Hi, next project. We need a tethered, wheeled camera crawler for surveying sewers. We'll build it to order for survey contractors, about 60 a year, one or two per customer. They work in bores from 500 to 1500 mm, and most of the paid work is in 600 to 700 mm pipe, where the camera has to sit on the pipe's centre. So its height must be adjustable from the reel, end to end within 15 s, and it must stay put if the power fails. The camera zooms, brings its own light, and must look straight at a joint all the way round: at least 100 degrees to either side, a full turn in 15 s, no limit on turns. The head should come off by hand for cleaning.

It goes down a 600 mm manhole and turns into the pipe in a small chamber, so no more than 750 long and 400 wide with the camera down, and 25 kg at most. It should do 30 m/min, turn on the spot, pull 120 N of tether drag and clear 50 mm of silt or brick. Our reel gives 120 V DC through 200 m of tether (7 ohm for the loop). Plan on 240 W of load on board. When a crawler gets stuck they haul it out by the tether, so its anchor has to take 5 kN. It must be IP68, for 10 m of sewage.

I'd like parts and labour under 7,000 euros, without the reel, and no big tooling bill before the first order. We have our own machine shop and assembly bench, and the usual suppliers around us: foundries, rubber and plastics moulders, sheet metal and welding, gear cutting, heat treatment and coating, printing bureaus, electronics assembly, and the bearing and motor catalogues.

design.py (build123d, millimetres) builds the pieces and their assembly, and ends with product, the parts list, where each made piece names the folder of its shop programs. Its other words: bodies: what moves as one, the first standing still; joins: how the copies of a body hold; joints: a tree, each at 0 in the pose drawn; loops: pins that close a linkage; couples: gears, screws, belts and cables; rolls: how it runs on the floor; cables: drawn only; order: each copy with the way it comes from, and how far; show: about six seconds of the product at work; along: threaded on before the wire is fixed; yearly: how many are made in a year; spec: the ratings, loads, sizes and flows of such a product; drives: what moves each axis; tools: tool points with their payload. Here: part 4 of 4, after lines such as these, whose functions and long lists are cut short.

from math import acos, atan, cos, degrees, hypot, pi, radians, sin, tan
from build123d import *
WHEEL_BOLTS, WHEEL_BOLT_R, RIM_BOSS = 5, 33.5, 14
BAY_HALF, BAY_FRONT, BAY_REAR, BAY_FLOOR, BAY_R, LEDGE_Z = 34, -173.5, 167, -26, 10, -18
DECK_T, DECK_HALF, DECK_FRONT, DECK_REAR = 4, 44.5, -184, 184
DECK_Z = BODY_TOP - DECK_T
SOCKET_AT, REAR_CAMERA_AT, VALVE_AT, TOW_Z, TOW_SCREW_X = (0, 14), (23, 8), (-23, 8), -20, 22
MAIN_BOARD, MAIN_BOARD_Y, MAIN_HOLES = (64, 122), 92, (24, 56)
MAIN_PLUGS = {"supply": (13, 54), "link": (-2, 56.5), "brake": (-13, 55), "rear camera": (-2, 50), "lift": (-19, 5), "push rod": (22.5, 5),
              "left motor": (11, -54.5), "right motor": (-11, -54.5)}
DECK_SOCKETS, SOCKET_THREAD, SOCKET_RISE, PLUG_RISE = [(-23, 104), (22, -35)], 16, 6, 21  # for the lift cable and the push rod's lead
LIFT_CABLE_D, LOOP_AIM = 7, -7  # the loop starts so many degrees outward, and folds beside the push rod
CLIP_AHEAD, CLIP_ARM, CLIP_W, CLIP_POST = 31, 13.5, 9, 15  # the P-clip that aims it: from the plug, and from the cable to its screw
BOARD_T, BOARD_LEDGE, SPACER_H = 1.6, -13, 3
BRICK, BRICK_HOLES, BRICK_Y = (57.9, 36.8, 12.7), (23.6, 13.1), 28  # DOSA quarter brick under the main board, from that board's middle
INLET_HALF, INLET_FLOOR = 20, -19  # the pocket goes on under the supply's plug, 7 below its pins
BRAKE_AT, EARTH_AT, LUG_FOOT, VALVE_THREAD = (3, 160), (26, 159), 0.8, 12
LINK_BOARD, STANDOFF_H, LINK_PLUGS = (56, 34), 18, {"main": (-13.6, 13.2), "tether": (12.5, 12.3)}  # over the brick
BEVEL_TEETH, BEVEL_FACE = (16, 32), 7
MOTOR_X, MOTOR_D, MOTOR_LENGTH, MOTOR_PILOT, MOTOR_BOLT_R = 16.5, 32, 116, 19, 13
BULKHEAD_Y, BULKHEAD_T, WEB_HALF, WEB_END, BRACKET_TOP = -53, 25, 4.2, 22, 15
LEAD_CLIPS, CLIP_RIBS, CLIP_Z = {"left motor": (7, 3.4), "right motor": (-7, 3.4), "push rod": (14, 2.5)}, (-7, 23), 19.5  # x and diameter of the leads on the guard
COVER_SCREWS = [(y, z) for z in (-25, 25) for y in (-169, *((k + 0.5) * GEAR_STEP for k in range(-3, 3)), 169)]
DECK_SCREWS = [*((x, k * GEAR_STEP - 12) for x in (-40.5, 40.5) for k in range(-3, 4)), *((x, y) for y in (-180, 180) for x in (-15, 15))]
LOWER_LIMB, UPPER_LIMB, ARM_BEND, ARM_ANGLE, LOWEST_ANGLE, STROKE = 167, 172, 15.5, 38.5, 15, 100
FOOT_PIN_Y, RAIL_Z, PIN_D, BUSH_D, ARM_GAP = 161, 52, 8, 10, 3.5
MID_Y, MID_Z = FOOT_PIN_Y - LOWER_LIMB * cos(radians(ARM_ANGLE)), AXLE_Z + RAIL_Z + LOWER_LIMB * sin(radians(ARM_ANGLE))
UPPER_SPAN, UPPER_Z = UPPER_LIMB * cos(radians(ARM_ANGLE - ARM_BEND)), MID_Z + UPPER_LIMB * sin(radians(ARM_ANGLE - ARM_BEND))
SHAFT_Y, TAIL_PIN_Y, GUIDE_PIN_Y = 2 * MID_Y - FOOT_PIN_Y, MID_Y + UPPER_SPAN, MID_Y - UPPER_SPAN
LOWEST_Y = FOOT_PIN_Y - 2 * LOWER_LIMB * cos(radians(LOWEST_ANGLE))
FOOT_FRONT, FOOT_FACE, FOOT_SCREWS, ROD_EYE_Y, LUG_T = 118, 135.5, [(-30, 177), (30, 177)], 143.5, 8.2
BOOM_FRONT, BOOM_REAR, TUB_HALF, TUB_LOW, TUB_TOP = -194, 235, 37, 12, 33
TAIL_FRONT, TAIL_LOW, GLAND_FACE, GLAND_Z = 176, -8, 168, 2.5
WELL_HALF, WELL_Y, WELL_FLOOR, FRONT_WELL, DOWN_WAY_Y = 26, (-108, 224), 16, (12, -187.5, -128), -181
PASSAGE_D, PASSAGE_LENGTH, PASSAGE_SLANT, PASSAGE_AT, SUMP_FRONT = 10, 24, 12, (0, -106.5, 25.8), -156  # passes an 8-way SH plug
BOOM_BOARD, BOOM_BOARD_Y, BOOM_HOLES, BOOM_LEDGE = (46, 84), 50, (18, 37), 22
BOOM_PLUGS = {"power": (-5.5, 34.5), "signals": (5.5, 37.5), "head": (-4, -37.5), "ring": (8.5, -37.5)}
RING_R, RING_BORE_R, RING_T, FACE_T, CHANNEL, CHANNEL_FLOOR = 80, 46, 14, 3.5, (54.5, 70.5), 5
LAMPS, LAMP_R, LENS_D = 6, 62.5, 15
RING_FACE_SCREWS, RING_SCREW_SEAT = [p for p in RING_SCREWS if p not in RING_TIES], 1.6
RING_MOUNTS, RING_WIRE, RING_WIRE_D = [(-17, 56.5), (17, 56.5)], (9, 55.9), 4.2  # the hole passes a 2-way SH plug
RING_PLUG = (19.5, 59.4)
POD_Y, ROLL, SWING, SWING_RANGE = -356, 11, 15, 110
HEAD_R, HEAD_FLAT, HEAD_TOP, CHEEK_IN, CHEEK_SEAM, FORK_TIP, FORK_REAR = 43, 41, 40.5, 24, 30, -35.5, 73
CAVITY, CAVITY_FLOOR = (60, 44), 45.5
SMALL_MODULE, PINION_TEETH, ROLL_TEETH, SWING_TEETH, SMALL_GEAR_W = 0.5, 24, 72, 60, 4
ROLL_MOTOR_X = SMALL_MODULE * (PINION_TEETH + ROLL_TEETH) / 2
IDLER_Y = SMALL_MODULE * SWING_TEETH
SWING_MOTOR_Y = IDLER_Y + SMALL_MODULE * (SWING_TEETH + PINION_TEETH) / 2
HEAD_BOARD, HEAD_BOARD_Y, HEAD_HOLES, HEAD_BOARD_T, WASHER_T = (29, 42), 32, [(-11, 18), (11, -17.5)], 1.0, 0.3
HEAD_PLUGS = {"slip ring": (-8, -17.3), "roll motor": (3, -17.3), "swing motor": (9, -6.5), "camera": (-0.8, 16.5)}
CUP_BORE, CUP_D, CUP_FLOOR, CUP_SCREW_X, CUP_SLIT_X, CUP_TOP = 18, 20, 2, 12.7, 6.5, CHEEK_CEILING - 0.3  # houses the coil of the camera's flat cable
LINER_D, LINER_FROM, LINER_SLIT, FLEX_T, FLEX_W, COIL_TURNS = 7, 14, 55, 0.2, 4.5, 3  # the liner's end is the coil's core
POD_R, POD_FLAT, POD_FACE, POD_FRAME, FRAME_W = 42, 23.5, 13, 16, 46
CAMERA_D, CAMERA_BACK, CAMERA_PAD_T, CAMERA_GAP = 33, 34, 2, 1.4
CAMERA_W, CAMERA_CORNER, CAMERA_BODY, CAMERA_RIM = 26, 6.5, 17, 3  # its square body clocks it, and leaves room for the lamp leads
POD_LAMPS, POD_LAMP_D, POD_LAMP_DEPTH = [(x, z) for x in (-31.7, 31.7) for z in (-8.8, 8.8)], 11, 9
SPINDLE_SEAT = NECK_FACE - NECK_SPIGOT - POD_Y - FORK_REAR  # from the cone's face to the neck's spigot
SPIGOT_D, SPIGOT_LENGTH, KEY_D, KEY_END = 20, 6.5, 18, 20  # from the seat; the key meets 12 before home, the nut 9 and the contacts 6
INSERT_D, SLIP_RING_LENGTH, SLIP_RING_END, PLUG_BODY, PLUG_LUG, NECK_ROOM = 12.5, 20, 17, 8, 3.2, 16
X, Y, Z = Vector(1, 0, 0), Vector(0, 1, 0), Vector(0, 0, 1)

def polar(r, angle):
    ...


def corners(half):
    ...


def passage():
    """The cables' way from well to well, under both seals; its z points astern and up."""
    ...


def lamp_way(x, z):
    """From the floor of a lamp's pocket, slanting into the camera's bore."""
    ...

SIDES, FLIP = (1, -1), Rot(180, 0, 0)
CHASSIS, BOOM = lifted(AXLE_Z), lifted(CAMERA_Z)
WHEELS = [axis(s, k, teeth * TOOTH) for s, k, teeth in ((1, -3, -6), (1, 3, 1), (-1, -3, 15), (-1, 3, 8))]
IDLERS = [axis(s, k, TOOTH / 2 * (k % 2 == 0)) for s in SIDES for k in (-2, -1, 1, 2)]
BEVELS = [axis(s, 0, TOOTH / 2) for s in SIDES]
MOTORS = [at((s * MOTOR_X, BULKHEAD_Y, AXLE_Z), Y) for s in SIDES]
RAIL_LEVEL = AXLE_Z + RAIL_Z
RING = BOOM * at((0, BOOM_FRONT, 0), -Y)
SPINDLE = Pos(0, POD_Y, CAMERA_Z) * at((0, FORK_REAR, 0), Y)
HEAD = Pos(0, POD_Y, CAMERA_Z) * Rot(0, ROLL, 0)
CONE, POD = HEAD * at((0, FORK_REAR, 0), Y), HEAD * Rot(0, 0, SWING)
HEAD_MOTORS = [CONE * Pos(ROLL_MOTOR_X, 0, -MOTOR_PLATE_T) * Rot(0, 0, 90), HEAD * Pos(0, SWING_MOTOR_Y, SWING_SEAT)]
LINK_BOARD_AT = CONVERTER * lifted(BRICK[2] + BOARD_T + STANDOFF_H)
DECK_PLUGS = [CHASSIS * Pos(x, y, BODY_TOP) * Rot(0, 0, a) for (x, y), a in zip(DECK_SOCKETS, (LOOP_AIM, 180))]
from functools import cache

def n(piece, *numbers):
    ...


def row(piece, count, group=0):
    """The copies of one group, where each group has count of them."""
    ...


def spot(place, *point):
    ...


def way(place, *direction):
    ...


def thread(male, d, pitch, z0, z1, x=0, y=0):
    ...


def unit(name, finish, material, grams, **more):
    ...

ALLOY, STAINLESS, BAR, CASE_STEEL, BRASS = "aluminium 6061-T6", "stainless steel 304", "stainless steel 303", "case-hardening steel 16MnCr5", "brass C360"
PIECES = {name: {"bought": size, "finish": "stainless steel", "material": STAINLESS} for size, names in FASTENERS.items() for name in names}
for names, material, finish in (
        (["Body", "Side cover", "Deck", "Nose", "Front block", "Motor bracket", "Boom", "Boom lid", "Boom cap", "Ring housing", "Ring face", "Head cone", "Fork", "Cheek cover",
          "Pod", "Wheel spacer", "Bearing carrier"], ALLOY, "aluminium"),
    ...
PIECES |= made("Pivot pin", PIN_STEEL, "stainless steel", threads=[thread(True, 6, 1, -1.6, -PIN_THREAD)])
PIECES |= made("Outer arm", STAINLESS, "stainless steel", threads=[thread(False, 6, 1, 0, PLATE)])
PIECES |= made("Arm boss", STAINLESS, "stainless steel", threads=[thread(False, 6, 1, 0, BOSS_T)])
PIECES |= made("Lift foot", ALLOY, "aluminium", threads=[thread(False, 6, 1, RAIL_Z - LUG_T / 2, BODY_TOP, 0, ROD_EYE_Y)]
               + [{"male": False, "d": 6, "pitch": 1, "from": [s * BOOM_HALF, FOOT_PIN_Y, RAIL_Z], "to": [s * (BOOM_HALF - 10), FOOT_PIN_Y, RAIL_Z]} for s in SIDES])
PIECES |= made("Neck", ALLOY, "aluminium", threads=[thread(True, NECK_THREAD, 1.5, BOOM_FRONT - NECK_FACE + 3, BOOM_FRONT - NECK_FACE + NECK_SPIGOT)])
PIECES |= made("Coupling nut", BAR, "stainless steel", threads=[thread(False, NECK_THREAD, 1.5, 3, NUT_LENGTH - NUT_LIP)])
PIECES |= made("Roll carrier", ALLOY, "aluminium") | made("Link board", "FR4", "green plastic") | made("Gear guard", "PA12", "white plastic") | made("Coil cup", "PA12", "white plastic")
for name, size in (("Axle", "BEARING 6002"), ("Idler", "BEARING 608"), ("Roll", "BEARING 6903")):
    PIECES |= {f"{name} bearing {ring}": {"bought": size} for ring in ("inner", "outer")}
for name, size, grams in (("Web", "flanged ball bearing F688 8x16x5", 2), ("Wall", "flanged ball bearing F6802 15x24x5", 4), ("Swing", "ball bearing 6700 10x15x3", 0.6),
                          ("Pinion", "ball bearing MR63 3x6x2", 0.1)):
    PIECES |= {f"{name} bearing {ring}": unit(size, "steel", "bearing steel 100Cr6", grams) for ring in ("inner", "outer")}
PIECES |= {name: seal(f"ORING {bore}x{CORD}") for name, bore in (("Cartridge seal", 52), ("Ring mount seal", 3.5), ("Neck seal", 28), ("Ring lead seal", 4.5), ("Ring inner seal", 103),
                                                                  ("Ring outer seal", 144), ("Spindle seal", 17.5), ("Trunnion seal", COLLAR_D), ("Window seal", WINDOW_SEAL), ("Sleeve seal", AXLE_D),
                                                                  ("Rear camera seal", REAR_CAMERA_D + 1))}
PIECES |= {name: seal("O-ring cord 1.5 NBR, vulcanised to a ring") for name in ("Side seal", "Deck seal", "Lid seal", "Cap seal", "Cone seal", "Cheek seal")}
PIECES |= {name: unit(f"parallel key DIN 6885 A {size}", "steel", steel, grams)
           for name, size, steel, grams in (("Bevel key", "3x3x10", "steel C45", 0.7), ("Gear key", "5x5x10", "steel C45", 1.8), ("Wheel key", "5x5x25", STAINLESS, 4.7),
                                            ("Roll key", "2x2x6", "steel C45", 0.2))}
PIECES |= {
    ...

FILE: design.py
    "Pod lamp": unit("sealed white LED lamp 11 mm with lens, 3 V 1 W", "white plastic", "PC", 2),
    "Ring lens": unit("self-adhesive LED lens 15 x 5", "clear", "acrylic", 0.8), "Window": unit("sapphire window 40x2", "clear", "glass", 10),
    "Tether socket": unit("bulkhead socket M16, 6 ways and leading earth contact, 250 V 8 A, IP68, keyed, with O-ring", "stainless steel", "stainless steel 316", 60, threads=[thread(True, 16, 1.5, 0, -20)]),
    "Rear camera": unit("flange-mounted rear camera 12 mm with lamp, 12 V 1 W, IP68, grooved for an O-ring", "stainless steel", STAINLESS, 28),
    "Earth lug": unit("toothed crimp ring terminal M4, 1 mm2", "nickel", BRASS, 0.6),
    "Cable clip": unit("rubber-lined stainless P-clip for 7 mm cable, band 9", "stainless steel", STAINLESS, 3), "Clip post": unit("stainless spacer 3.2x7x15", "stainless steel", STAINLESS, 3.6),
    "Fill valve": unit("nitrogen fill valve M12x1.5 with check core, cap and O-ring", "nickel", BRASS, 16, threads=[thread(True, VALVE_THREAD, 1.5, 0, -8)]),
    "Head valve": unit("miniature nitrogen fill valve M5 with check core, cap and O-ring", "nickel", BRASS, 3, threads=[thread(True, 5, 0.8, 0, -6)]),
    "Boom gland": unit("cable gland M12x1.5, IP68, with O-ring", "nickel", BRASS, 15, threads=[thread(True, 12, 1.5, 0, -8)]),
    "Deck socket": unit("rear-mount M12 socket, 8 ways, 2 A, IP68, keyed, with O-ring and lead", "nickel", BRASS, 22,
                        threads=[thread(True, SOCKET_THREAD, 1.5, 0, DECK_T + SOCKET_RISE), thread(False, 12, 1, DECK_T + SOCKET_RISE, DECK_T)]),
    "Deck socket nut": unit("lock nut M16x1.5", "nickel", BRASS, 3, threads=[thread(False, SOCKET_THREAD, 1.5, 0, 3)]),
    "Deck plug": unit("angled M12 plug, 8 ways, 2 A, IP68, keyed, with metal shell", "nickel", BRASS, 40, threads=[thread(True, 12, 1, SOCKET_RISE, 0)]),
    "Converter": unit("isolated quarter-brick DC/DC converter, 43 to 160 V in, 24 V 12.5 A out, with base plate and M3 inserts", "black plastic", ALLOY, 80,
                      threads=[thread(False, 3, 0.5, BRICK[2], 0, x, y) for x, y in corners(BRICK_HOLES)]),
    "Gap filler": unit("two-part thermal gap filler, cured in place, 3.5 W/mK", "grey plastic", "silicone", 10),
    "Standoff": unit("nylon standoff M3x18, male and female", "white plastic", "PA6", 0.5, threads=[thread(True, 3, 0.5, 0, -8), thread(False, 3, 0.5, STANDOFF_H, STANDOFF_H - 7)]),
    "Brake resistor": unit("TO-220 brake resistor 15 ohm, with lead and plug", "black plastic", "PBT-GF30", 3), "Camera pad": unit("foam ring 26x32x2", "black rubber", "foam", 0.1),
    "Gap pad": unit("soft self-adhesive thermal gap pad 46x48x3.5, 3 W/mK", "grey plastic", "silicone", 20),
    "Board spacer": unit("nylon spacer 3.2x6x3", "white plastic", "PA6", 0.1), "Head board washer": {"bought": "NYLON M2"},
}

SIDE_NAMES = ("left", "right")
WHEEL_NAMES = [f"{side} {end} wheel" for side in SIDE_NAMES for end in ("front", "rear")]
IDLER_NAMES = [f"{side} idler {k}" for side in SIDE_NAMES for k in range(1, 5)]
BODIES, JOINS, JOINTS, COUPLES = {"chassis": n("Body")}, [], [], []


def join(first, second, how):
    """Joins two lists pair by pair; a single copy takes all of the other list."""
    JOINS.extend([a, b, how] for a, b in zip(first * (len(second) // len(first) or 1), second * (len(first) // len(second) or 1)))


def hinge(name, on, place, direction, **more):
    JOINTS.append({"name": name, "type": "hinge", "on": on, "moves": name, "at": list(place), "axis": list(direction), **more})


def couple(follows, drive, ratio, first, second):
    COUPLES.append({"follows": follows, "drive": drive, "ratio": ratio, "between": first + second})


for k, name in enumerate(WHEEL_NAMES):
    BODIES[name] = [c for piece in ("Axle", "Axle gear", "Gear key", "Gear circlip", "Seal sleeve", "Sleeve seal", "Wheel key", "Wheel spacer", "Hub washer", "Hub screw", "Rim", "Tyre", "Inner tube", "Tyre valve")
                    for c in n(piece, k + 1)] + row("Axle bearing inner", 2, k) + row("Wheel bolt", WHEEL_BOLTS, k)
    hinge(name, "chassis", WHEELS[k].position, X)
    join(row("Axle bearing inner", 2, k), n("Axle", k + 1), "press")
    join(row("Axle bearing outer", 2, k) + row("Axle seal", 2, k), n("Cartridge", k + 1), "press")
for k, name in enumerate(IDLER_NAMES):
    BODIES[name] = n("Idler", k + 1) + n("Idler bearing outer", k + 1)
    hinge(name, "chassis", IDLERS[k].position, X)
for k, (s, side) in enumerate(zip(SIDES, SIDE_NAMES)):
    BODIES[f"{side} bevel shaft"] = [c for piece in ("Bevel shaft", "Bevel wheel", "Bevel key", "Web bearing inner", "Wall bearing inner") for c in n(piece, k + 1)] + [
        c for piece in ("Axle gear", "Gear key", "Gear circlip") for c in n(piece, k + 5)]
    BODIES[f"{side} motor"] = n("Drive motor shaft", k + 1) + n("Pinion shaft", k + 1) + n("Bevel pinion", k + 1)
    hinge(f"{side} bevel shaft", "chassis", BEVELS[k].position, X)
    hinge(f"{side} motor", "chassis", MOTORS[k].position, Y)
    # The motor drives the middle gear, and that both ways to the axles; the train is listed from the front wheel on
    train = [(WHEEL_NAMES[2 * k], n("Axle gear", 2 * k + 1)), *((IDLER_NAMES[4 * k + i], n("Idler", 4 * k + i + 1)) for i in (0, 1)), (f"{side} bevel shaft", n("Axle gear", k + 5)),
             *((IDLER_NAMES[4 * k + i], n("Idler", 4 * k + i + 1)) for i in (2, 3)), (WHEEL_NAMES[2 * k + 1], n("Axle gear", 2 * k + 2))]
    for (drive, driver), (follows, follower) in zip(train, train[1:]):
        couple(follows, drive, -1, follower, driver)
    couple(f"{side} motor", f"{side} bevel shaft", s * BEVEL_TEETH[1] / BEVEL_TEETH[0], n("Bevel pinion", k + 1), n("Bevel wheel", k + 1))
BODIES |= {  # the sliders roll on their pins, and are listed with their arms
    "lift": n("Push rod") + n("Push rod bush"),
    "outer arms": row("Outer arm", 2) + row("Arm boss", 2) + n("Cross shaft") + row("Cross shaft screw", 2) + n("Pivot pin", 3, 4) + n("Slider", 1, 2) + row("Tail pin", 2),
    "inner arms": row("Inner arm", 2) + n("Cross plate") + row("Cross plate screw", 4) + row("Pivot bush", 4) + n("Slider", 3, 4) + row("Guide pin", 2),
    "boom": [c for piece in ("Boom", "Boom gland", "Boom board", "Boom lid", "Lid seal", "Boom cap", "Cap seal", "Neck", "Neck seal", "Head socket",
                             "Ring housing", "Ring lead seal", "Ring lead sleeve", "Ring board", "Ring inner seal", "Ring outer seal", "Ring pane", "Ring face", "Spindle", "Coupling nut",
                             "Spindle seal", "Head plug", "Slip ring stator", "Roll gear", "Roll key", "Roll circlip") for c in n(piece)]
    + [c for piece, count in (("Tail boss", 2), ("Guide", 2), ("Guide screw", 4), ("Lid screw", 8), ("Cap screw", 4), ("Neck front screw", 2), ("Neck rear screw", 2),
                              ("Ring mount screw", 2), ("Ring lens", LAMPS), ("Ring screw", len(RING_FACE_SCREWS)), ("Ring tie screw", 2),
                              ("Ring mount seal", 2), ("Ring board screw", 3), ("Roll bearing inner", 2)) for c in row(piece, count)]
    + row("Board spacer", 4, 1) + row("Board screw", 4, 1) + n("Fill valve", 2),
    "head roll": [c for piece, count in (("Fork", 1), ("Head cone", 1), ("Slip ring rotor", 1), ("Roll bearing outer", 2), ("Roll seal", 2), ("Cone seal", 1), ("Cone dowel", 2),
                                         ("Cone screw", 4), ("Head valve", 1), ("Motor plate", 2), ("Head motor", 2), ("Head motor screw", 4), ("Motor plate screw", 4),
                                         ("Motor plate dowel", 4), ("Pinion bearing outer", 2), ("Cheek dowel", 4), ("Seal washer", 2),
                                         ("Swing idler pin", 1), ("Trunnion seal", 2), ("Swing bearing outer", 2), ("Head board", 1), ("Head board washer", 2),
                                         ("Head board screw", 2), ("Cheek cover", 2), ("Cheek seal", 2), ("Cheek screw", 8), ("Roll carrier", 1), ("Roll carrier screw", 4),
                                         ("Coil cup", 1), ("Coil cup screw", 2)) for c in row(piece, count)],
    "head swing": [c for piece, count in (("Pod", 1), ("Camera", 1), ("Camera pad", 1), ("Pod lamp", 4), ("Window seal", 1), ("Window", 1), ("Window gasket", 1), ("Bezel", 1),
                                          ("Bezel screw", 4), ("Drive trunnion", 1), ("Wire trunnion", 1), ("Trunnion liner", 1), ("Swing gear", 1), ("Swing stop pin", 1),
                                          ("Swing bearing inner", 2), ("Root seal", 2)) for c in row(piece, count)],
    **{f"{name} motor": n("Head motor shaft", k) + n("Pinion", k) + n("Pinion bearing inner", k) for k, name in enumerate(("roll", "swing"), 1)}, "swing idler": n("Swing idler"),
}
for first, second, how in (
        (row("Idler pin", 8), n("Body"), "press"), (row("Idler bearing inner", 8), row("Idler pin", 8), "press"), (row("Idler bearing outer", 8), row("Idler", 8), "press"),
        (row("Wall bearing outer", 2), row("Bearing carrier", 2), "press"), (row("Bracket dowel", 2), n("Body"), "press"), (row("Web bearing outer", 2), n("Motor bracket"), "press"),
        (row("Wall bearing inner", 2), row("Bevel shaft", 2), "press"), (row("Bevel pinion", 2), row("Pinion shaft", 2), "glue"),
        (row("Needle bearing", 4), n("Motor bracket"), "press"),
        (row("Bevel wheel", 2), row("Bevel shaft", 2), "glue"), (row("Gear circlip", 6), row("Axle", 4) + row("Bevel shaft", 2), "snap"),
        (row("Hook stud", 2), row("Hook", 2), "weld"), (row("Pivot bush", 4), row("Inner arm", 2), "press"), (row("Guide pin", 2), row("Inner arm", 2), "weld"),
        (row("Tail pin", 2), row("Outer arm", 2), "weld"), (row("Arm boss", 2), row("Outer arm", 2), "weld"),  # pins are pressed in, welded and dressed flush
        (row("Tail boss", 2), n("Boom"), "press"), (n("Head socket"), n("Neck"), "glue"),
        (n("Swing stop pin"), n("Swing gear"), "press"), (row("Ring lens", LAMPS), n("Ring board"), "glue"), (n("Head plug") + n("Slip ring stator"), n("Spindle"), "glue"),
        (n("Roll circlip"), n("Spindle"), "snap"), (n("Roll bearing inner", 2), n("Spindle"), "press"), (n("Roll bearing outer", 2) + row("Roll seal", 2), n("Head cone"), "press"),
        (n("Roll bearing outer", 1), n("Roll carrier"), "press"),
        (row("Cone dowel", 2) + n("Swing idler pin") + row("Swing bearing outer", 2), n("Fork"), "press"), (row("Pinion", 2), row("Head motor shaft", 2), "glue"),
        (row("Motor plate dowel", 2), n("Head cone"), "press"), (row("Motor plate dowel", 2, 1) + row("Cheek dowel", 4), n("Fork"), "press"),
        (row("Pinion bearing outer", 2), n("Head cone") + n("Cheek cover"), "glue"), (row("Swing bearing inner", 2), n("Drive trunnion") + n("Wire trunnion"), "press"),
        (n("Drive trunnion") + n("Wire trunnion"), n("Pod"), "press"), (n("Trunnion liner"), n("Wire trunnion"), "press"), (n("Converter"), n("Main board"), "solder"),
        (n("Gap pad") + n("Gap filler"), n("Body"), "glue"), (n("Push rod bush"), n("Push rod"), "press"), (n("Ring lead sleeve"), n("Ring housing"), "press"), (row("Pod lamp", 4), n("Pod"), "glue")):
    join(first, second, how)

LIFT_DOWN = LOWEST_Y - SHAFT_Y
# The push rod's stroke between its own limit switches; it pulls to raise the boom, 176 in all. The lower switch stops it with the tail bosses 3 clear of the inner arms
JOINTS.append({"name": "lift", "type": "slide", "on": "chassis", "moves": "lift", "at": [0, SHAFT_Y, RAIL_LEVEL], "axis": [0, 1, 0], "range": [LIFT_DOWN, LIFT_DOWN + STROKE]})
hinge("outer arms", "lift", (0, SHAFT_Y, RAIL_LEVEL), X)
hinge("inner arms", "outer arms", (0, MID_Y, MID_Z), X)
hinge("boom", "outer arms", (0, TAIL_PIN_Y, UPPER_Z), X)
hinge("head roll", "boom", HEAD.position, Y)
# The controller's range; the stop pin ends the swing 2.5 degrees further each way, and the encoder is zeroed there
hinge("head swing", "head roll", HEAD.position, way(HEAD, 0, 0, 1), range=[-SWING_RANGE - SWING, SWING_RANGE - SWING])
hinge("roll motor", "head roll", HEAD_MOTORS[0].position, Y)
hinge("swing idler", "head roll", spot(HEAD, 0, IDLER_Y, 0), way(HEAD, 0, 0, 1))
hinge("swing motor", "head roll", HEAD_MOTORS[1].position, way(HEAD, 0, 0, 1))
couple("roll motor", "head roll", ROLL_TEETH / PINION_TEETH, n("Pinion", 1), n("Roll gear"))
couple("swing idler", "head swing", -1, n("Swing idler"), n("Swing gear"))
couple("swing motor", "swing idler", -SWING_TEETH / PINION_TEETH, n("Pinion", 2), n("Swing idler"))


def put(copies, direction, travel=30, **more):
    return {"put": copies, "from": list(direction), "travel": travel, **more}


def each(copies, direction, travel=30):
    return [put([copy], direction, travel) for copy in copies]


def pair(bearing, k):
    return n(f"{bearing} bearing inner", k) + n(f"{bearing} bearing outer", k)


def group(name, first, *steps):
    return {"group": name, "steps": [{"put": first}, *steps]}


def side_steps(k, out):
    """The gear train, cover and axles of one side."""
    steps = [group(f"bevel shaft {k}", n("Bevel shaft", k + 1), put(n("Gear key", k + 5), way(BEVELS[k], 1, 0, 0), 8)),
             group(f"bevel stage {k}", n("Bearing carrier", k + 1), put(pair("Wall", k + 1), -out, 10), put([f"@bevel shaft {k}"], out, 45),
                   put(n("Bevel key", k + 1), way(BEVELS[k], 1, 0, 0), 6), put(n("Bevel wheel", k + 1), -out, 35)),
             put([f"@bevel stage {k}"], out, 60), put(row("Carrier screw", 2, k), out), put(n("Axle gear", k + 5), out), put(n("Gear circlip", k + 5), out), put(row("Idler pin", 4, k), out)]
    for i in range(4 * k + 1, 4 * k + 5):
        steps += [group(f"idler {i}", n("Idler", i), put(pair("Idler", i), out, 12)), put([f"@idler {i}"], out)]
    cover = []
    for w in (2 * k + 1, 2 * k + 2):
        steps += [group(f"axle {w}", n("Axle", w), put(pair("Axle", 2 * w - 1), -out), put(pair("Axle", 2 * w), out, 65), put(n("Gear key", w), way(WHEELS[w - 1], 1, 0, 0), 8)),
                  group(f"sleeve {w}", n("Seal sleeve", w), put(n("Sleeve seal", w), out, 12)),
                  group(f"cartridge {w}", n("Cartridge", w), *each(row("Axle seal", 2, w - 1), out, 20), put([f"@axle {w}"], -out, 90), put([f"@sleeve {w}"], out, 55),
                        put(n("Cartridge seal", w), -out))]
        cover += [put([f"@cartridge {w}"], out), put(row("Cartridge screw", 6, w - 1), -out), put(n("Axle gear", w), -out), put(n("Gear circlip", w), -out)]
    return steps + [group(f"side {k}", n("Side cover", k + 1), *cover), put(n("Side seal", k + 1), out), put([f"@side {k}"], out), put(row("Side cover screw", len(COVER_SCREWS), k), out)]


def wheel_steps(w, out):
    return [put(n("Wheel key", w), way(WHEELS[w - 1], 1, 0, 0), 8), put(n("Wheel spacer", w), out, 65), put(n("Hub washer", w), out), put(n("Hub screw", w), out),
            put([c for piece in ("Rim", "Tyre", "Inner tube", "Tyre valve") for c in n(piece, w)], out, 60), put(row("Wheel bolt", WHEEL_BOLTS, w - 1), out, 50)]


def motor_steps(k, out):
    """A head gearmotor on its plate."""
    return [group(f"head motor {k}", n("Motor plate", k), put(n("Head motor", k) + n("Head motor shaft", k), -out), put(row("Head motor screw", 2, k - 1), out), put(n("Pinion", k), out))]


TOP, LENS = Vector(way(HEAD, 0, 0, 1)), Vector(way(POD, 0, -1, 0))
OUT = [X * s for s in SIDES]
ORDER = [
    {"put": n("Body")},
    put(row("Bracket dowel", 2), Z, 70),
    *(group(f"pinion {k}", n("Pinion shaft", k + 1), put(n("Bevel pinion", k + 1), Y), put(n("Thrust washer", k + 1), -Y)) for k in (0, 1)),
    group("drives", n("Motor bracket"), *(step for k in (0, 1) for step in (
        *each(row("Needle bearing", 2, k), Y, 25), put(n("Drive motor", k + 1) + n("Drive motor shaft", k + 1), -Y), put(row("Drive motor screw", 4, k), Y, 32),
        put([f"@pinion {k}"], Y, 25), put(pair("Web", k + 1), OUT[k], 8)))),
    put(["@drives"], Z, 70), put(row("Bracket screw", 2), Z, 70), *side_steps(0, X), *side_steps(1, -X), put(n("Gear guard"), Z, 70), put(row("Guard screw", 2), Z, 70),
    group("rear camera", n("Rear camera"), put(n("Rear camera seal"), -Y)),
    *each(n("Tether socket") + ["@rear camera"] + n("Fill valve") + n("Tow eye"), Y), put(row("Rear camera screw", 2), Y), put(row("Tow eye screw", 2), Y),
    *each(n("Brake resistor") + n("Brake resistor screw") + n("Earth lug") + n("Earth screw") + n("Gap pad") + n("Gap filler"), Z, 70), put(row("Board spacer", 4), Z, 70),
    # The brick is clamped to the board before its pins are soldered. The board is screwed down while the filler is wet, so only the spacers set its height
    group("main board", n("Main board"), put(n("Converter"), -Z), put(row("Standoff", 4), Z)), put(["@main board"], Z, 70), put(row("Board screw", 4), Z, 70),
    put(n("Link board"), Z, 70), put(row("Link board screw", 4), Z, 70),
    # All leads in the body are plugged before the deck closes it. The lift comes off whole, by its two plugs, the cable clip and the four screws of front block and foot
    group("deck", n("Deck"), put(row("Deck socket", 2), -Z), put(row("Deck socket nut", 2), Z)), put(n("Deck seal"), Z), put(["@deck"], Z), put(row("Deck screw", len(DECK_SCREWS)), Z),
    put(n("Nose"), -Y), put(row("Nose screw", 2), -Y, 40), put(n("Front block"), Z), put(row("Front block screw", 2), Z),
    put(n("Lift foot"), Z), put(row("Lift foot screw", 2), Z, 40), put(n("Push rod case") + n("Push rod") + n("Push rod bush"), Z), put(n("Pivot pin", 5), Z),
    put(n("Deck plug", 2), Z, 10), put(n("Cross shaft"), X, 120),
    *(step for k in (0, 1) for step in (put(n("Rail", k + 1), OUT[k]), put(row("Rail screw", 4, k), OUT[k]), put(n("Slider", k + 1), OUT[k]))),

    group("boom", n("Boom"), put(n("Tail boss", 1), X), put(n("Tail boss", 2), -X), put(row("Guide", 2), -Z), put(row("Guide screw", 4), -Z), put(n("Boom gland"), -Y),
          put(n("Fill valve", 2), Y), put(row("Board spacer", 4, 1), Z), put(n("Boom board"), Z), put(row("Board screw", 4, 1), Z),
          group("neck", n("Neck"), put(n("Head socket"), Y), put(n("Neck seal"), Y)),
          put(["@neck"], -Y), put(row("Neck front screw", 2), -Y, 40), put(row("Neck rear screw", 2), Y),
          put(n("Cap seal"), Z), put(n("Boom cap"), Z), put(row("Cap screw", 4), Z, 40),  # over the head lead and the ring lead
          group("ring", n("Ring housing"), put(n("Ring lead seal") + row("Ring mount seal", 2), Y), put(n("Ring inner seal") + n("Ring outer seal"), -Y)),
          put(["@ring"], -Y, 50), put(row("Ring mount screw", 2), -Y), put(n("Ring lead sleeve"), -Y),
          group("lamps", n("Ring board"), put(row("Ring lens", LAMPS), -Y)), put(["@lamps"], -Y, 50), put(row("Ring board screw", 3), -Y),
          *each(n("Ring pane") + n("Ring face"), -Y, 50), put(row("Ring screw", len(RING_FACE_SCREWS)) + row("Ring tie screw", 2), -Y),
          put(n("Lid seal"), Z), put(n("Boom lid"), Z), put(row("Lid screw", 8), Z)),  # last, once all leads are plugged under it
    *(step for k in (0, 1) for step in (
        group(f"inner arm {k}", n("Inner arm", k + 1), put(n("Guide pin", k + 1), OUT[k]), put(n("Pivot bush", k + 1), -OUT[k]), put(n("Pivot bush", k + 3), OUT[k]), put(n("Slider", k + 3), -OUT[k])),
        group(f"outer arm {k}", n("Outer arm", k + 1), put(n("Tail pin", k + 1), OUT[k], 35), put(n("Arm boss", k + 1), OUT[k])))),
    put(["@inner arm 0"], X), put(n("Pivot pin", 1), X), put(n("Cross plate"), -X), put(row("Cross plate screw", 2), X), put(["@boom"], -X, 40),
    put(["@inner arm 1"], -X), put(n("Pivot pin", 2), -X), put(row("Cross plate screw", 2, 1), -X),
    # The middle pins come from between the arms, and are turned from outside, by the socket in their threaded end
    *(step for k in (0, 1) for step in (put([f"@outer arm {k}"], OUT[k]), put(n("Cross shaft screw", k + 1), OUT[k]), put(n("Pivot pin", k + 3), -OUT[k], 22))),
    {"put": n("Deck plug", 1), "path": [[0, 0, 40], [0, 200, 0]]},  # from astern, between the arms
    *({"put": n(name), "path": [[0, 0, 40], [-60, 0, 0]]} for name in ("Clip post", "Cable clip", "Clip screw")),  # over the rail, under the arm

    # The lamp leads come out at the front and are plugged into the camera; they follow it in, beside its square body
    group("pod", n("Pod"), put(row("Pod lamp", 4), LENS), put(n("Camera"), LENS, 55), put(n("Camera pad"), LENS), put(n("Window seal"), LENS), put(n("Window"), LENS),
          put(n("Window gasket"), LENS), put(n("Bezel"), LENS), put(row("Bezel screw", 4), LENS)),
    *motor_steps(1, Y), *motor_steps(2, TOP), group("swing gear", n("Swing gear"), put(n("Swing stop pin"), -TOP)),
    group("spindle", n("Spindle"), put(n("Slip ring stator") + n("Slip ring rotor"), -Y), put(n("Head plug"), Y), put(n("Spindle seal"), Y), put(n("Coupling nut"), -Y, 75)),
    group("roll carrier", n("Roll carrier"), put(pair("Roll", 1), -Y)),
    group("cone", n("Head cone"), put(pair("Roll", 2), Y), *each(row("Roll seal", 2), Y), put(n("Head valve"), Y), put(["@spindle"], Y, 55),
          put(pair("Pinion", 1), -Y), put(row("Motor plate dowel", 2), -Y), put(n("Roll key"), X, 4), put(n("Roll gear"), -Y, 35), put(["@roll carrier"], -Y),
          put(row("Roll carrier screw", 4), -Y), put(n("Roll circlip"), -Y), put(["@head motor 1"], -Y), put(row("Motor plate screw", 2), -Y, 40)),
    *(group(f"trunnion {k}", n(name), put(n("Root seal", k), -out, 12)) for k, name, out in ((1, "Drive trunnion", TOP), (2, "Wire trunnion", -TOP))),
    group("gear cover", n("Cheek cover", 1), put(pair("Pinion", 2), -TOP, 12)),
    # The camera's flat cable hangs out of the pod and lies in the 0.5 gap at the cheek while the pod slides in. It is drawn through the cheek, trunnion and liner
    # are threaded over it, and it is folded into the liner's slit and wound into the cup with the pod looking ahead
    group("head", n("Fork"), put(row("Motor plate dowel", 2, 1), TOP), put(["@pod"], -Y, 85),
          *(step for k, out in ((1, TOP), (2, -TOP))
            for step in (*each([f"@trunnion {k}"] + n("Trunnion seal", k) + n("Seal washer", k), out), put(pair("Swing", k), out), put(n("Cheek seal", k), out), put(row("Cheek dowel", 2, k - 1), out))),
          *each(n("Trunnion liner") + n("Coil cup"), -TOP), put(row("Coil cup screw", 2), -TOP),
          put(["@head motor 2"], TOP, 40), put(row("Motor plate screw", 2, 1), TOP), *each(n("Swing idler pin") + ["@swing gear"] + n("Swing idler"), TOP),
          put(row("Head board washer", 2), -TOP), put(n("Head board"), -TOP), put(row("Head board screw", 2), -TOP),
          put(row("Cone dowel", 2), Y), put(n("Cone seal"), Y), put(["@cone"], Y, 40), put(row("Cone screw", 4), Y, 45),
          put(["@gear cover"], TOP), put(row("Cheek screw", 4), TOP), put(n("Cheek cover", 2), -TOP), put(row("Cheek screw", 4, 1), -TOP)),
    put(["@head"], -Y),
    *(step for k in (0, 1) for step in (group(f"hook {k}", n("Hook", k + 1), put(n("Hook stud", k + 1), OUT[k])), put([f"@hook {k}"], Z), put(row("Hook screw", 2, k), OUT[k]))),
    *(step for w in range(1, 5) for step in wheel_steps(w, OUT[(w - 1) // 2])),
]


def run(body, place, *stations):
    """Points and directions of a cable, in the coordinates of place."""
    return [[body, spot(place, *point), list(Vector(way(place, *heading)).normalized())] for point, heading in stations]


def cable(d, *runs, finish="black plastic"):
    return {"d": d, "finish": finish, "through": [station for part in runs for station in part]}


def main_plug(name, sense):
    x, y = MAIN_PLUGS[name]
    return (x, MAIN_BOARD_Y + y, BOARD_LEDGE + SPACER_H + BOARD_T + 7), Z * sense


def boom_plug(name, heading):
    x, y = BOOM_PLUGS[name]
    return (x, BOOM_BOARD_Y + y + (4 if y > 0 else -4), BOOM_LEDGE + SPACER_H + BOARD_T + 2.5), heading


def head_plug(name, heading):
    x, y = HEAD_PLUGS[name]
    return (x, HEAD_BOARD_Y - y - (2 if y > 0 else -2), -CHEEK_SEAM - WASHER_T - HEAD_BOARD_T - 1.6), heading


def through_passage(x):
    return [(spot(passage(), x, 0, z), way(passage(), 0, 0, -1)) for z in (2, -PASSAGE_LENGTH)]


def lamp_lead(lamp, side, colour):
    """One of a pod lamp's two wires, to the front of the camera's square body."""
    start, heading = lamp_way(*lamp)
    start += heading.cross(Y).normalized() * 0.6 * side
    end = start + heading * (CAMERA_BACK - CAMERA_BODY - start.Y) / heading.Y
    return cable(1, run("head swing", POD, (start, heading), (end, heading)), finish=f"{colour} plastic")


def link_plug(name, heading):
    x, y = LINK_PLUGS[name]
    return (x, y + 4, BOARD_T + 2), heading


def on_guard(name, sense):
    """Through the guard's two clips, astern or ahead."""
    return [((LEAD_CLIPS[name][0], y, CLIP_Z), Y * sense) for y in CLIP_RIBS[::sense]]


def coil():
    """From the cup's slit inward to the liner's. All turns share the swing; each is listed with the nearer end."""
    steps, z = 4 * COIL_TURNS, -CUP_TOP + FLEX_W / 2
    outer, inner = CUP_BORE / 2 - 1, LINER_D / 2 + 0.5
    angles = [-90 * k - 30 * (k >= steps // 2) for k in range(steps + 1)]
    turns = [((*polar(outer + (inner - outer) * k / steps, a), z), (*polar(1, a - 90), 0)) for k, a in enumerate(angles)]
    slit = [((2, CUP_D / 2 + 0.6, z), X), ((CUP_SLIT_X, 7, z), -Y)]
    core = [((*polar(3, -LINER_SLIT), z), (*polar(-1, -LINER_SLIT), 0)), ((0, 0, -CHEEK_SEAM), Z), ((0, 0, -10), Z)]
    return run("head roll", HEAD, head_plug("camera", -Y), *slit, *turns[:steps // 2]) + run("head swing", POD, *turns[steps // 2:], *core)


def under_deck(k):
    return (*DECK_SOCKETS[k], DECK_Z - 9), Z

# Rails: 120 V DC from the reel (8 A at most) through the tether, the tether socket and a 4 A fuse to the isolated converter, which runs from 43 V and gives 24 V 12.5 A.
#   At the rated 240 W, 200 m of tether (7 ohm) carry 2.7 A and leave 101 V; 300 m carry 3.1 A and leave 88 V. A chopper puts the brake resistor on the 24 V above 27 V.
#   Two step-down converters give 12 V 5 A each: one for push rod and rear camera (1.8 A), one for boom and head (1.8 A, behind a 2.5 A fuse).
#   3.3 V for logic and encoders (0.1 A) comes from a small step-down converter on each board: from the 24 V on the main board, from the 12 V on the others.
# The tether has the supply's two cores, an RS-485 pair, a balanced video pair and an earth core, which goes to the body's earth screw and to the link board.
#   The reel's supply floats, and its insulation monitor cuts it at 10 mA to earth. All 120 V copper lies 3 or more from the body and all screws; the brick hangs on nylon.
# Both pairs end on the link board (3.3 V 0.12 A): RS-485 on an isolated transceiver module behind 250 V PTC fuses, a clamp and a terminator, video on an isolating transformer.
#   That link has a serial port of its own. Boom and head hang on a second bus, so a fault there leaves the reel in command of drives and lift.
#   That bus has a TVS array at each of its plugs on the boom board and the head board.
# Drive motors (24 V, 3.7 A, 5 A peak): a bridge each on the main board, encoders to its controller, by the two motor leads.
# Push rod (12 V, 1.7 A, cut at 1.8 A, self-locking, no brake coil): a bridge on the main board, Hall counter (3.3 V, behind a 0.1 A PTC) to its controller, by its deck socket and plug.
# Head (12 V, 1.25 A peak, behind a 1.5 A fuse on the boom board): lift cable, head lead and slip ring, with two contacts a pole and a video return of its own.
# Roll and swing motors (12 V, 0.3 A peak): a bridge each on the head board, encoders to its controller, by the two head motor leads.
#   The swing is zeroed on its stop pin. The roll angle is read from gravity by the head board's accelerometer, against the attitude sensor on the boom board.
# Ring lamps (12 V 0.5 A): a switch on the boom board, by the ring lead. Camera and its four lamps (12 V 0.6 A): head board, by an 8-way flat cable.
#   Its coil of three turns, 115 long, has room for 2.5 turns of swing; at 110 degrees its strain changes by under 0.2 %.
# Rear camera (12 V 0.1 A): main board. Body, boom and head each have a fill valve (0.5 bar of nitrogen) and a pressure sensor on their board. There is no fan.
# The stop button is on the reel and cuts the tether's 120 V; the main controller's watchdog also disables the bridges when the link is lost.
# Each lead goes in with its plugs on: every hole on its way passes the plug, and the slit sleeves follow.
CABLES = [
    cable(3, run("chassis", CHASSIS, ((SOCKET_AT[0], BAY_REAR, SOCKET_AT[1]), -Y), main_plug("supply", -1))),
    cable(3, run("chassis", CHASSIS, ((SOCKET_AT[0], BAY_REAR, SOCKET_AT[1] + 2), -Y)), run("chassis", LINK_BOARD_AT, link_plug("tether", -Y))),
    cable(2, run("chassis", CHASSIS, ((SOCKET_AT[0] + 4, BAY_REAR, SOCKET_AT[1]), -Y), ((5, EARTH_AT[1] - 1, 2), -Z), ((EARTH_AT[0] - 10.5, EARTH_AT[1], BOARD_LEDGE + 1.7), X)), finish="green plastic"),
    cable(2.2, run("chassis", CHASSIS, main_plug("link", 1)), run("chassis", LINK_BOARD_AT, link_plug("main", -Y))),
    cable(2.5, run("chassis", CHASSIS, ((REAR_CAMERA_AT[0], BAY_REAR + 2, REAR_CAMERA_AT[1]), -Y), ((REAR_CAMERA_AT[0] - 8, BAY_REAR - 16, 20), (-1, -1, 0)), main_plug("rear camera", -1))),
    cable(2, run("chassis", CHASSIS, ((BRAKE_AT[0] - 12.8, BRAKE_AT[1], INLET_FLOOR + 1.6), -X), ((-17.5, BRAKE_AT[1], -9), Z), ((-17, BRAKE_AT[1] + 1, 1), Z), ((-15, BRAKE_AT[1] - 6, 8), -Y),
                 main_plug("brake", -1))),
    *(cable(LEAD_CLIPS[name][1], run("chassis", CHASSIS, ((s * MOTOR_X, BULKHEAD_Y - MOTOR_LENGTH + 6, 14), Z), ((s * MOTOR_X, BULKHEAD_Y - MOTOR_LENGTH + 18, 26), Y),
                                     ((s * 8, BULKHEAD_Y, 23), Y), *on_guard(name, 1), main_plug(name, -1))) for s, name in zip(SIDES, ("left motor", "right motor"))),
    cable(3.4, run("chassis", CHASSIS, main_plug("lift", 1), under_deck(0))),
    cable(LEAD_CLIPS["push rod"][1], run("chassis", CHASSIS, main_plug("push rod", 1), ((21, 76, 20), -Y), *on_guard("push rod", -1), ((18, -27, 18), (0.4, -1, 0)), under_deck(1))),
    cable(7, run("chassis", DECK_PLUGS[1], ((0, -20, PLUG_RISE), -Y)), run("chassis", CHASSIS, ((24.5, ROD_EYE_Y - 82, RAIL_Z), Y))),
    # A free loop, 280 long from the clip to the gland. Lowered, its upper leg lies in the boom's trough and its lower one beside the push rod, at R26 or more,
    # and its crown stays 8 behind the cross plate. The crown touches nothing; its two points only follow the inner arms
    cable(LIFT_CABLE_D, run("chassis", DECK_PLUGS[0], *(((0, -y, PLUG_RISE), -Y) for y in (20, CLIP_AHEAD + CLIP_W / 2))),
          run("inner arms", Pos(0, MID_Y, MID_Z), ((-18, -22, -38.5), (0.15, -0.5, 0.9)), ((-9, -23, -13), (0.5, 0.45, 0.9))),
          run("boom", BOOM, ((0, GLAND_FACE - 16, GLAND_Z), Y), ((0, TAIL_FRONT + 6, GLAND_Z), Y)), finish="#14508c plastic"),
    *(cable(2.5, run("boom", BOOM, ((x, TAIL_FRONT + 6, GLAND_Z), Y), ((x, 208, 16), Z), ((x, TAIL_FRONT + 10, 30), -Y), boom_plug(name, -Y))) for name, x in (("power", -1.3), ("signals", 1.3))),
    cable(3.4, run("boom", BOOM, boom_plug("head", -Y), *through_passage(-1.1), ((0, DOWN_WAY_Y + 12, TUB_TOP + 5), -Y), ((0, DOWN_WAY_Y, TUB_TOP - 8), -Z),
                   ((0, DOWN_WAY_Y, 11), -Z), ((0, BOOM_FRONT, 0), -Y), ((0, BOOM_FRONT - NECK_ROOM + 2, 0), -Y))),
    cable(1.6, run("boom", BOOM, boom_plug("ring", -Y), *through_passage(2.2), ((RING_WIRE[0] - 2, SUMP_FRONT, TUB_TOP + 6), (0, -1, 1)), ((RING_WIRE[0], FRONT_WELL[1] + 4, RING_WIRE[1]), -Y)),
          run("boom", RING, ((*RING_WIRE, CHANNEL_FLOOR - 0.5), Z), ((RING_PLUG[0] - 3, RING_PLUG[1] + 0.9, CHANNEL_FLOOR + BOARD_T + 2), (1, 0.3, 0)))),
    cable(3.4, run("boom", SPINDLE, ((0, 0, SPINDLE_SEAT + KEY_END - PLUG_BODY), -Z), ((0, 0, SLIP_RING_END), -Z))),
    cable(2.2, run("head roll", HEAD, ((0, FORK_REAR + SLIP_RING_END - SLIP_RING_LENGTH - 4, 0), -Y), ((-1, 58.5, -8), -Z), ((-7, 60, -25), -Z), head_plug("slip ring", -Y))),
    cable(1.6, run("head roll", HEAD, ((ROLL_MOTOR_X, CAVITY_FLOOR + 3, -6), -Z), ((15, 55, -15), (-1, 1, -0.4)), ((3, 60.5, -26), -Z), head_plug("roll motor", -Y))),
    cable(1.6, run("head roll", HEAD, ((0, SWING_MOTOR_Y, -2), -Z), ((7, 60.5, -26), -Z), ((8.5, 52, -35), -Y), head_plug("swing motor", -Y))),
    cable(FLEX_T, coil(), finish="white plastic"),
    *(lamp_lead(p, side, colour) for p in POD_LAMPS for side, colour in ((1, "red"), (-1, "black"))),
]

product = {
    "name": "Pipe inspection crawler with scissor lift",
    "yearly": 60,
    "pieces": PIECES, "bodies": BODIES, "joins": JOINS, "joints": JOINTS, "couples": COUPLES,
    "loops": [{"between": ["chassis", "inner arms"], "at": [0, FOOT_PIN_Y, RAIL_LEVEL], "axis": [1, 0, 0]},
              {"between": ["boom", "inner arms"], "type": "slot", "at": [0, GUIDE_PIN_Y, UPPER_Z], "axis": [1, 0, 0], "along": [0, 1, 0]}],
    "drives": [*({"joint": f"{side} front wheel", "by": n("Drive motor", k + 1) + n("Drive motor shaft", k + 1), "rated": 9.3, "peak": 12.5, "speed": 289} for k, side in enumerate(SIDE_NAMES)),
               {"joint": "lift", "by": n("Push rod case") + n("Push rod"), "rated": 500, "peak": 520, "speed": 8, "brake": True},  # a self-locking screw
               {"joint": "head roll", "by": n("Head motor", 1) + n("Head motor shaft", 1), "rated": 0.8, "peak": 1.0, "speed": 30},
               {"joint": "head swing", "by": n("Head motor", 2) + n("Head motor shaft", 2), "rated": 0.65, "peak": 0.85, "speed": 36}],
    "tools": [{"on": "Pod-1", "at": spot(POD, 0, -POD_FRAME, 0), "payload_kg": 0}],  # it carries only its own camera
    "rolls": {"along": [0, -1, 0], "wheels": [[name, f"Tyre-{k + 1}"] for k, name in enumerate(WHEEL_NAMES)]},
    "cables": CABLES, "order": ORDER,
    "show": [{"move": {"lift": LIFT_DOWN, "head swing": -SWING}, "seconds": 1.5}, {"light": True, "move": {"roll": 350}, "seconds": 1.5},
             {"move": {"lift": LIFT_DOWN + STROKE}, "seconds": 1.5}, {"move": {"head swing": 90 - SWING}, "seconds": 1}, {"move": {"head roll": 360}, "seconds": 2},
             {"move": {"lift": 0, "head swing": 0, "roll": 0}, "seconds": 1.5}],
    "spec": {"grams": 22000, "volts": 120, "watts": 240, "ip": 68,
             "loads": [{"on": "Tow eye-1", "newtons": 5000, "way": [0, 1, 0]}]},  # the tether's strength
}
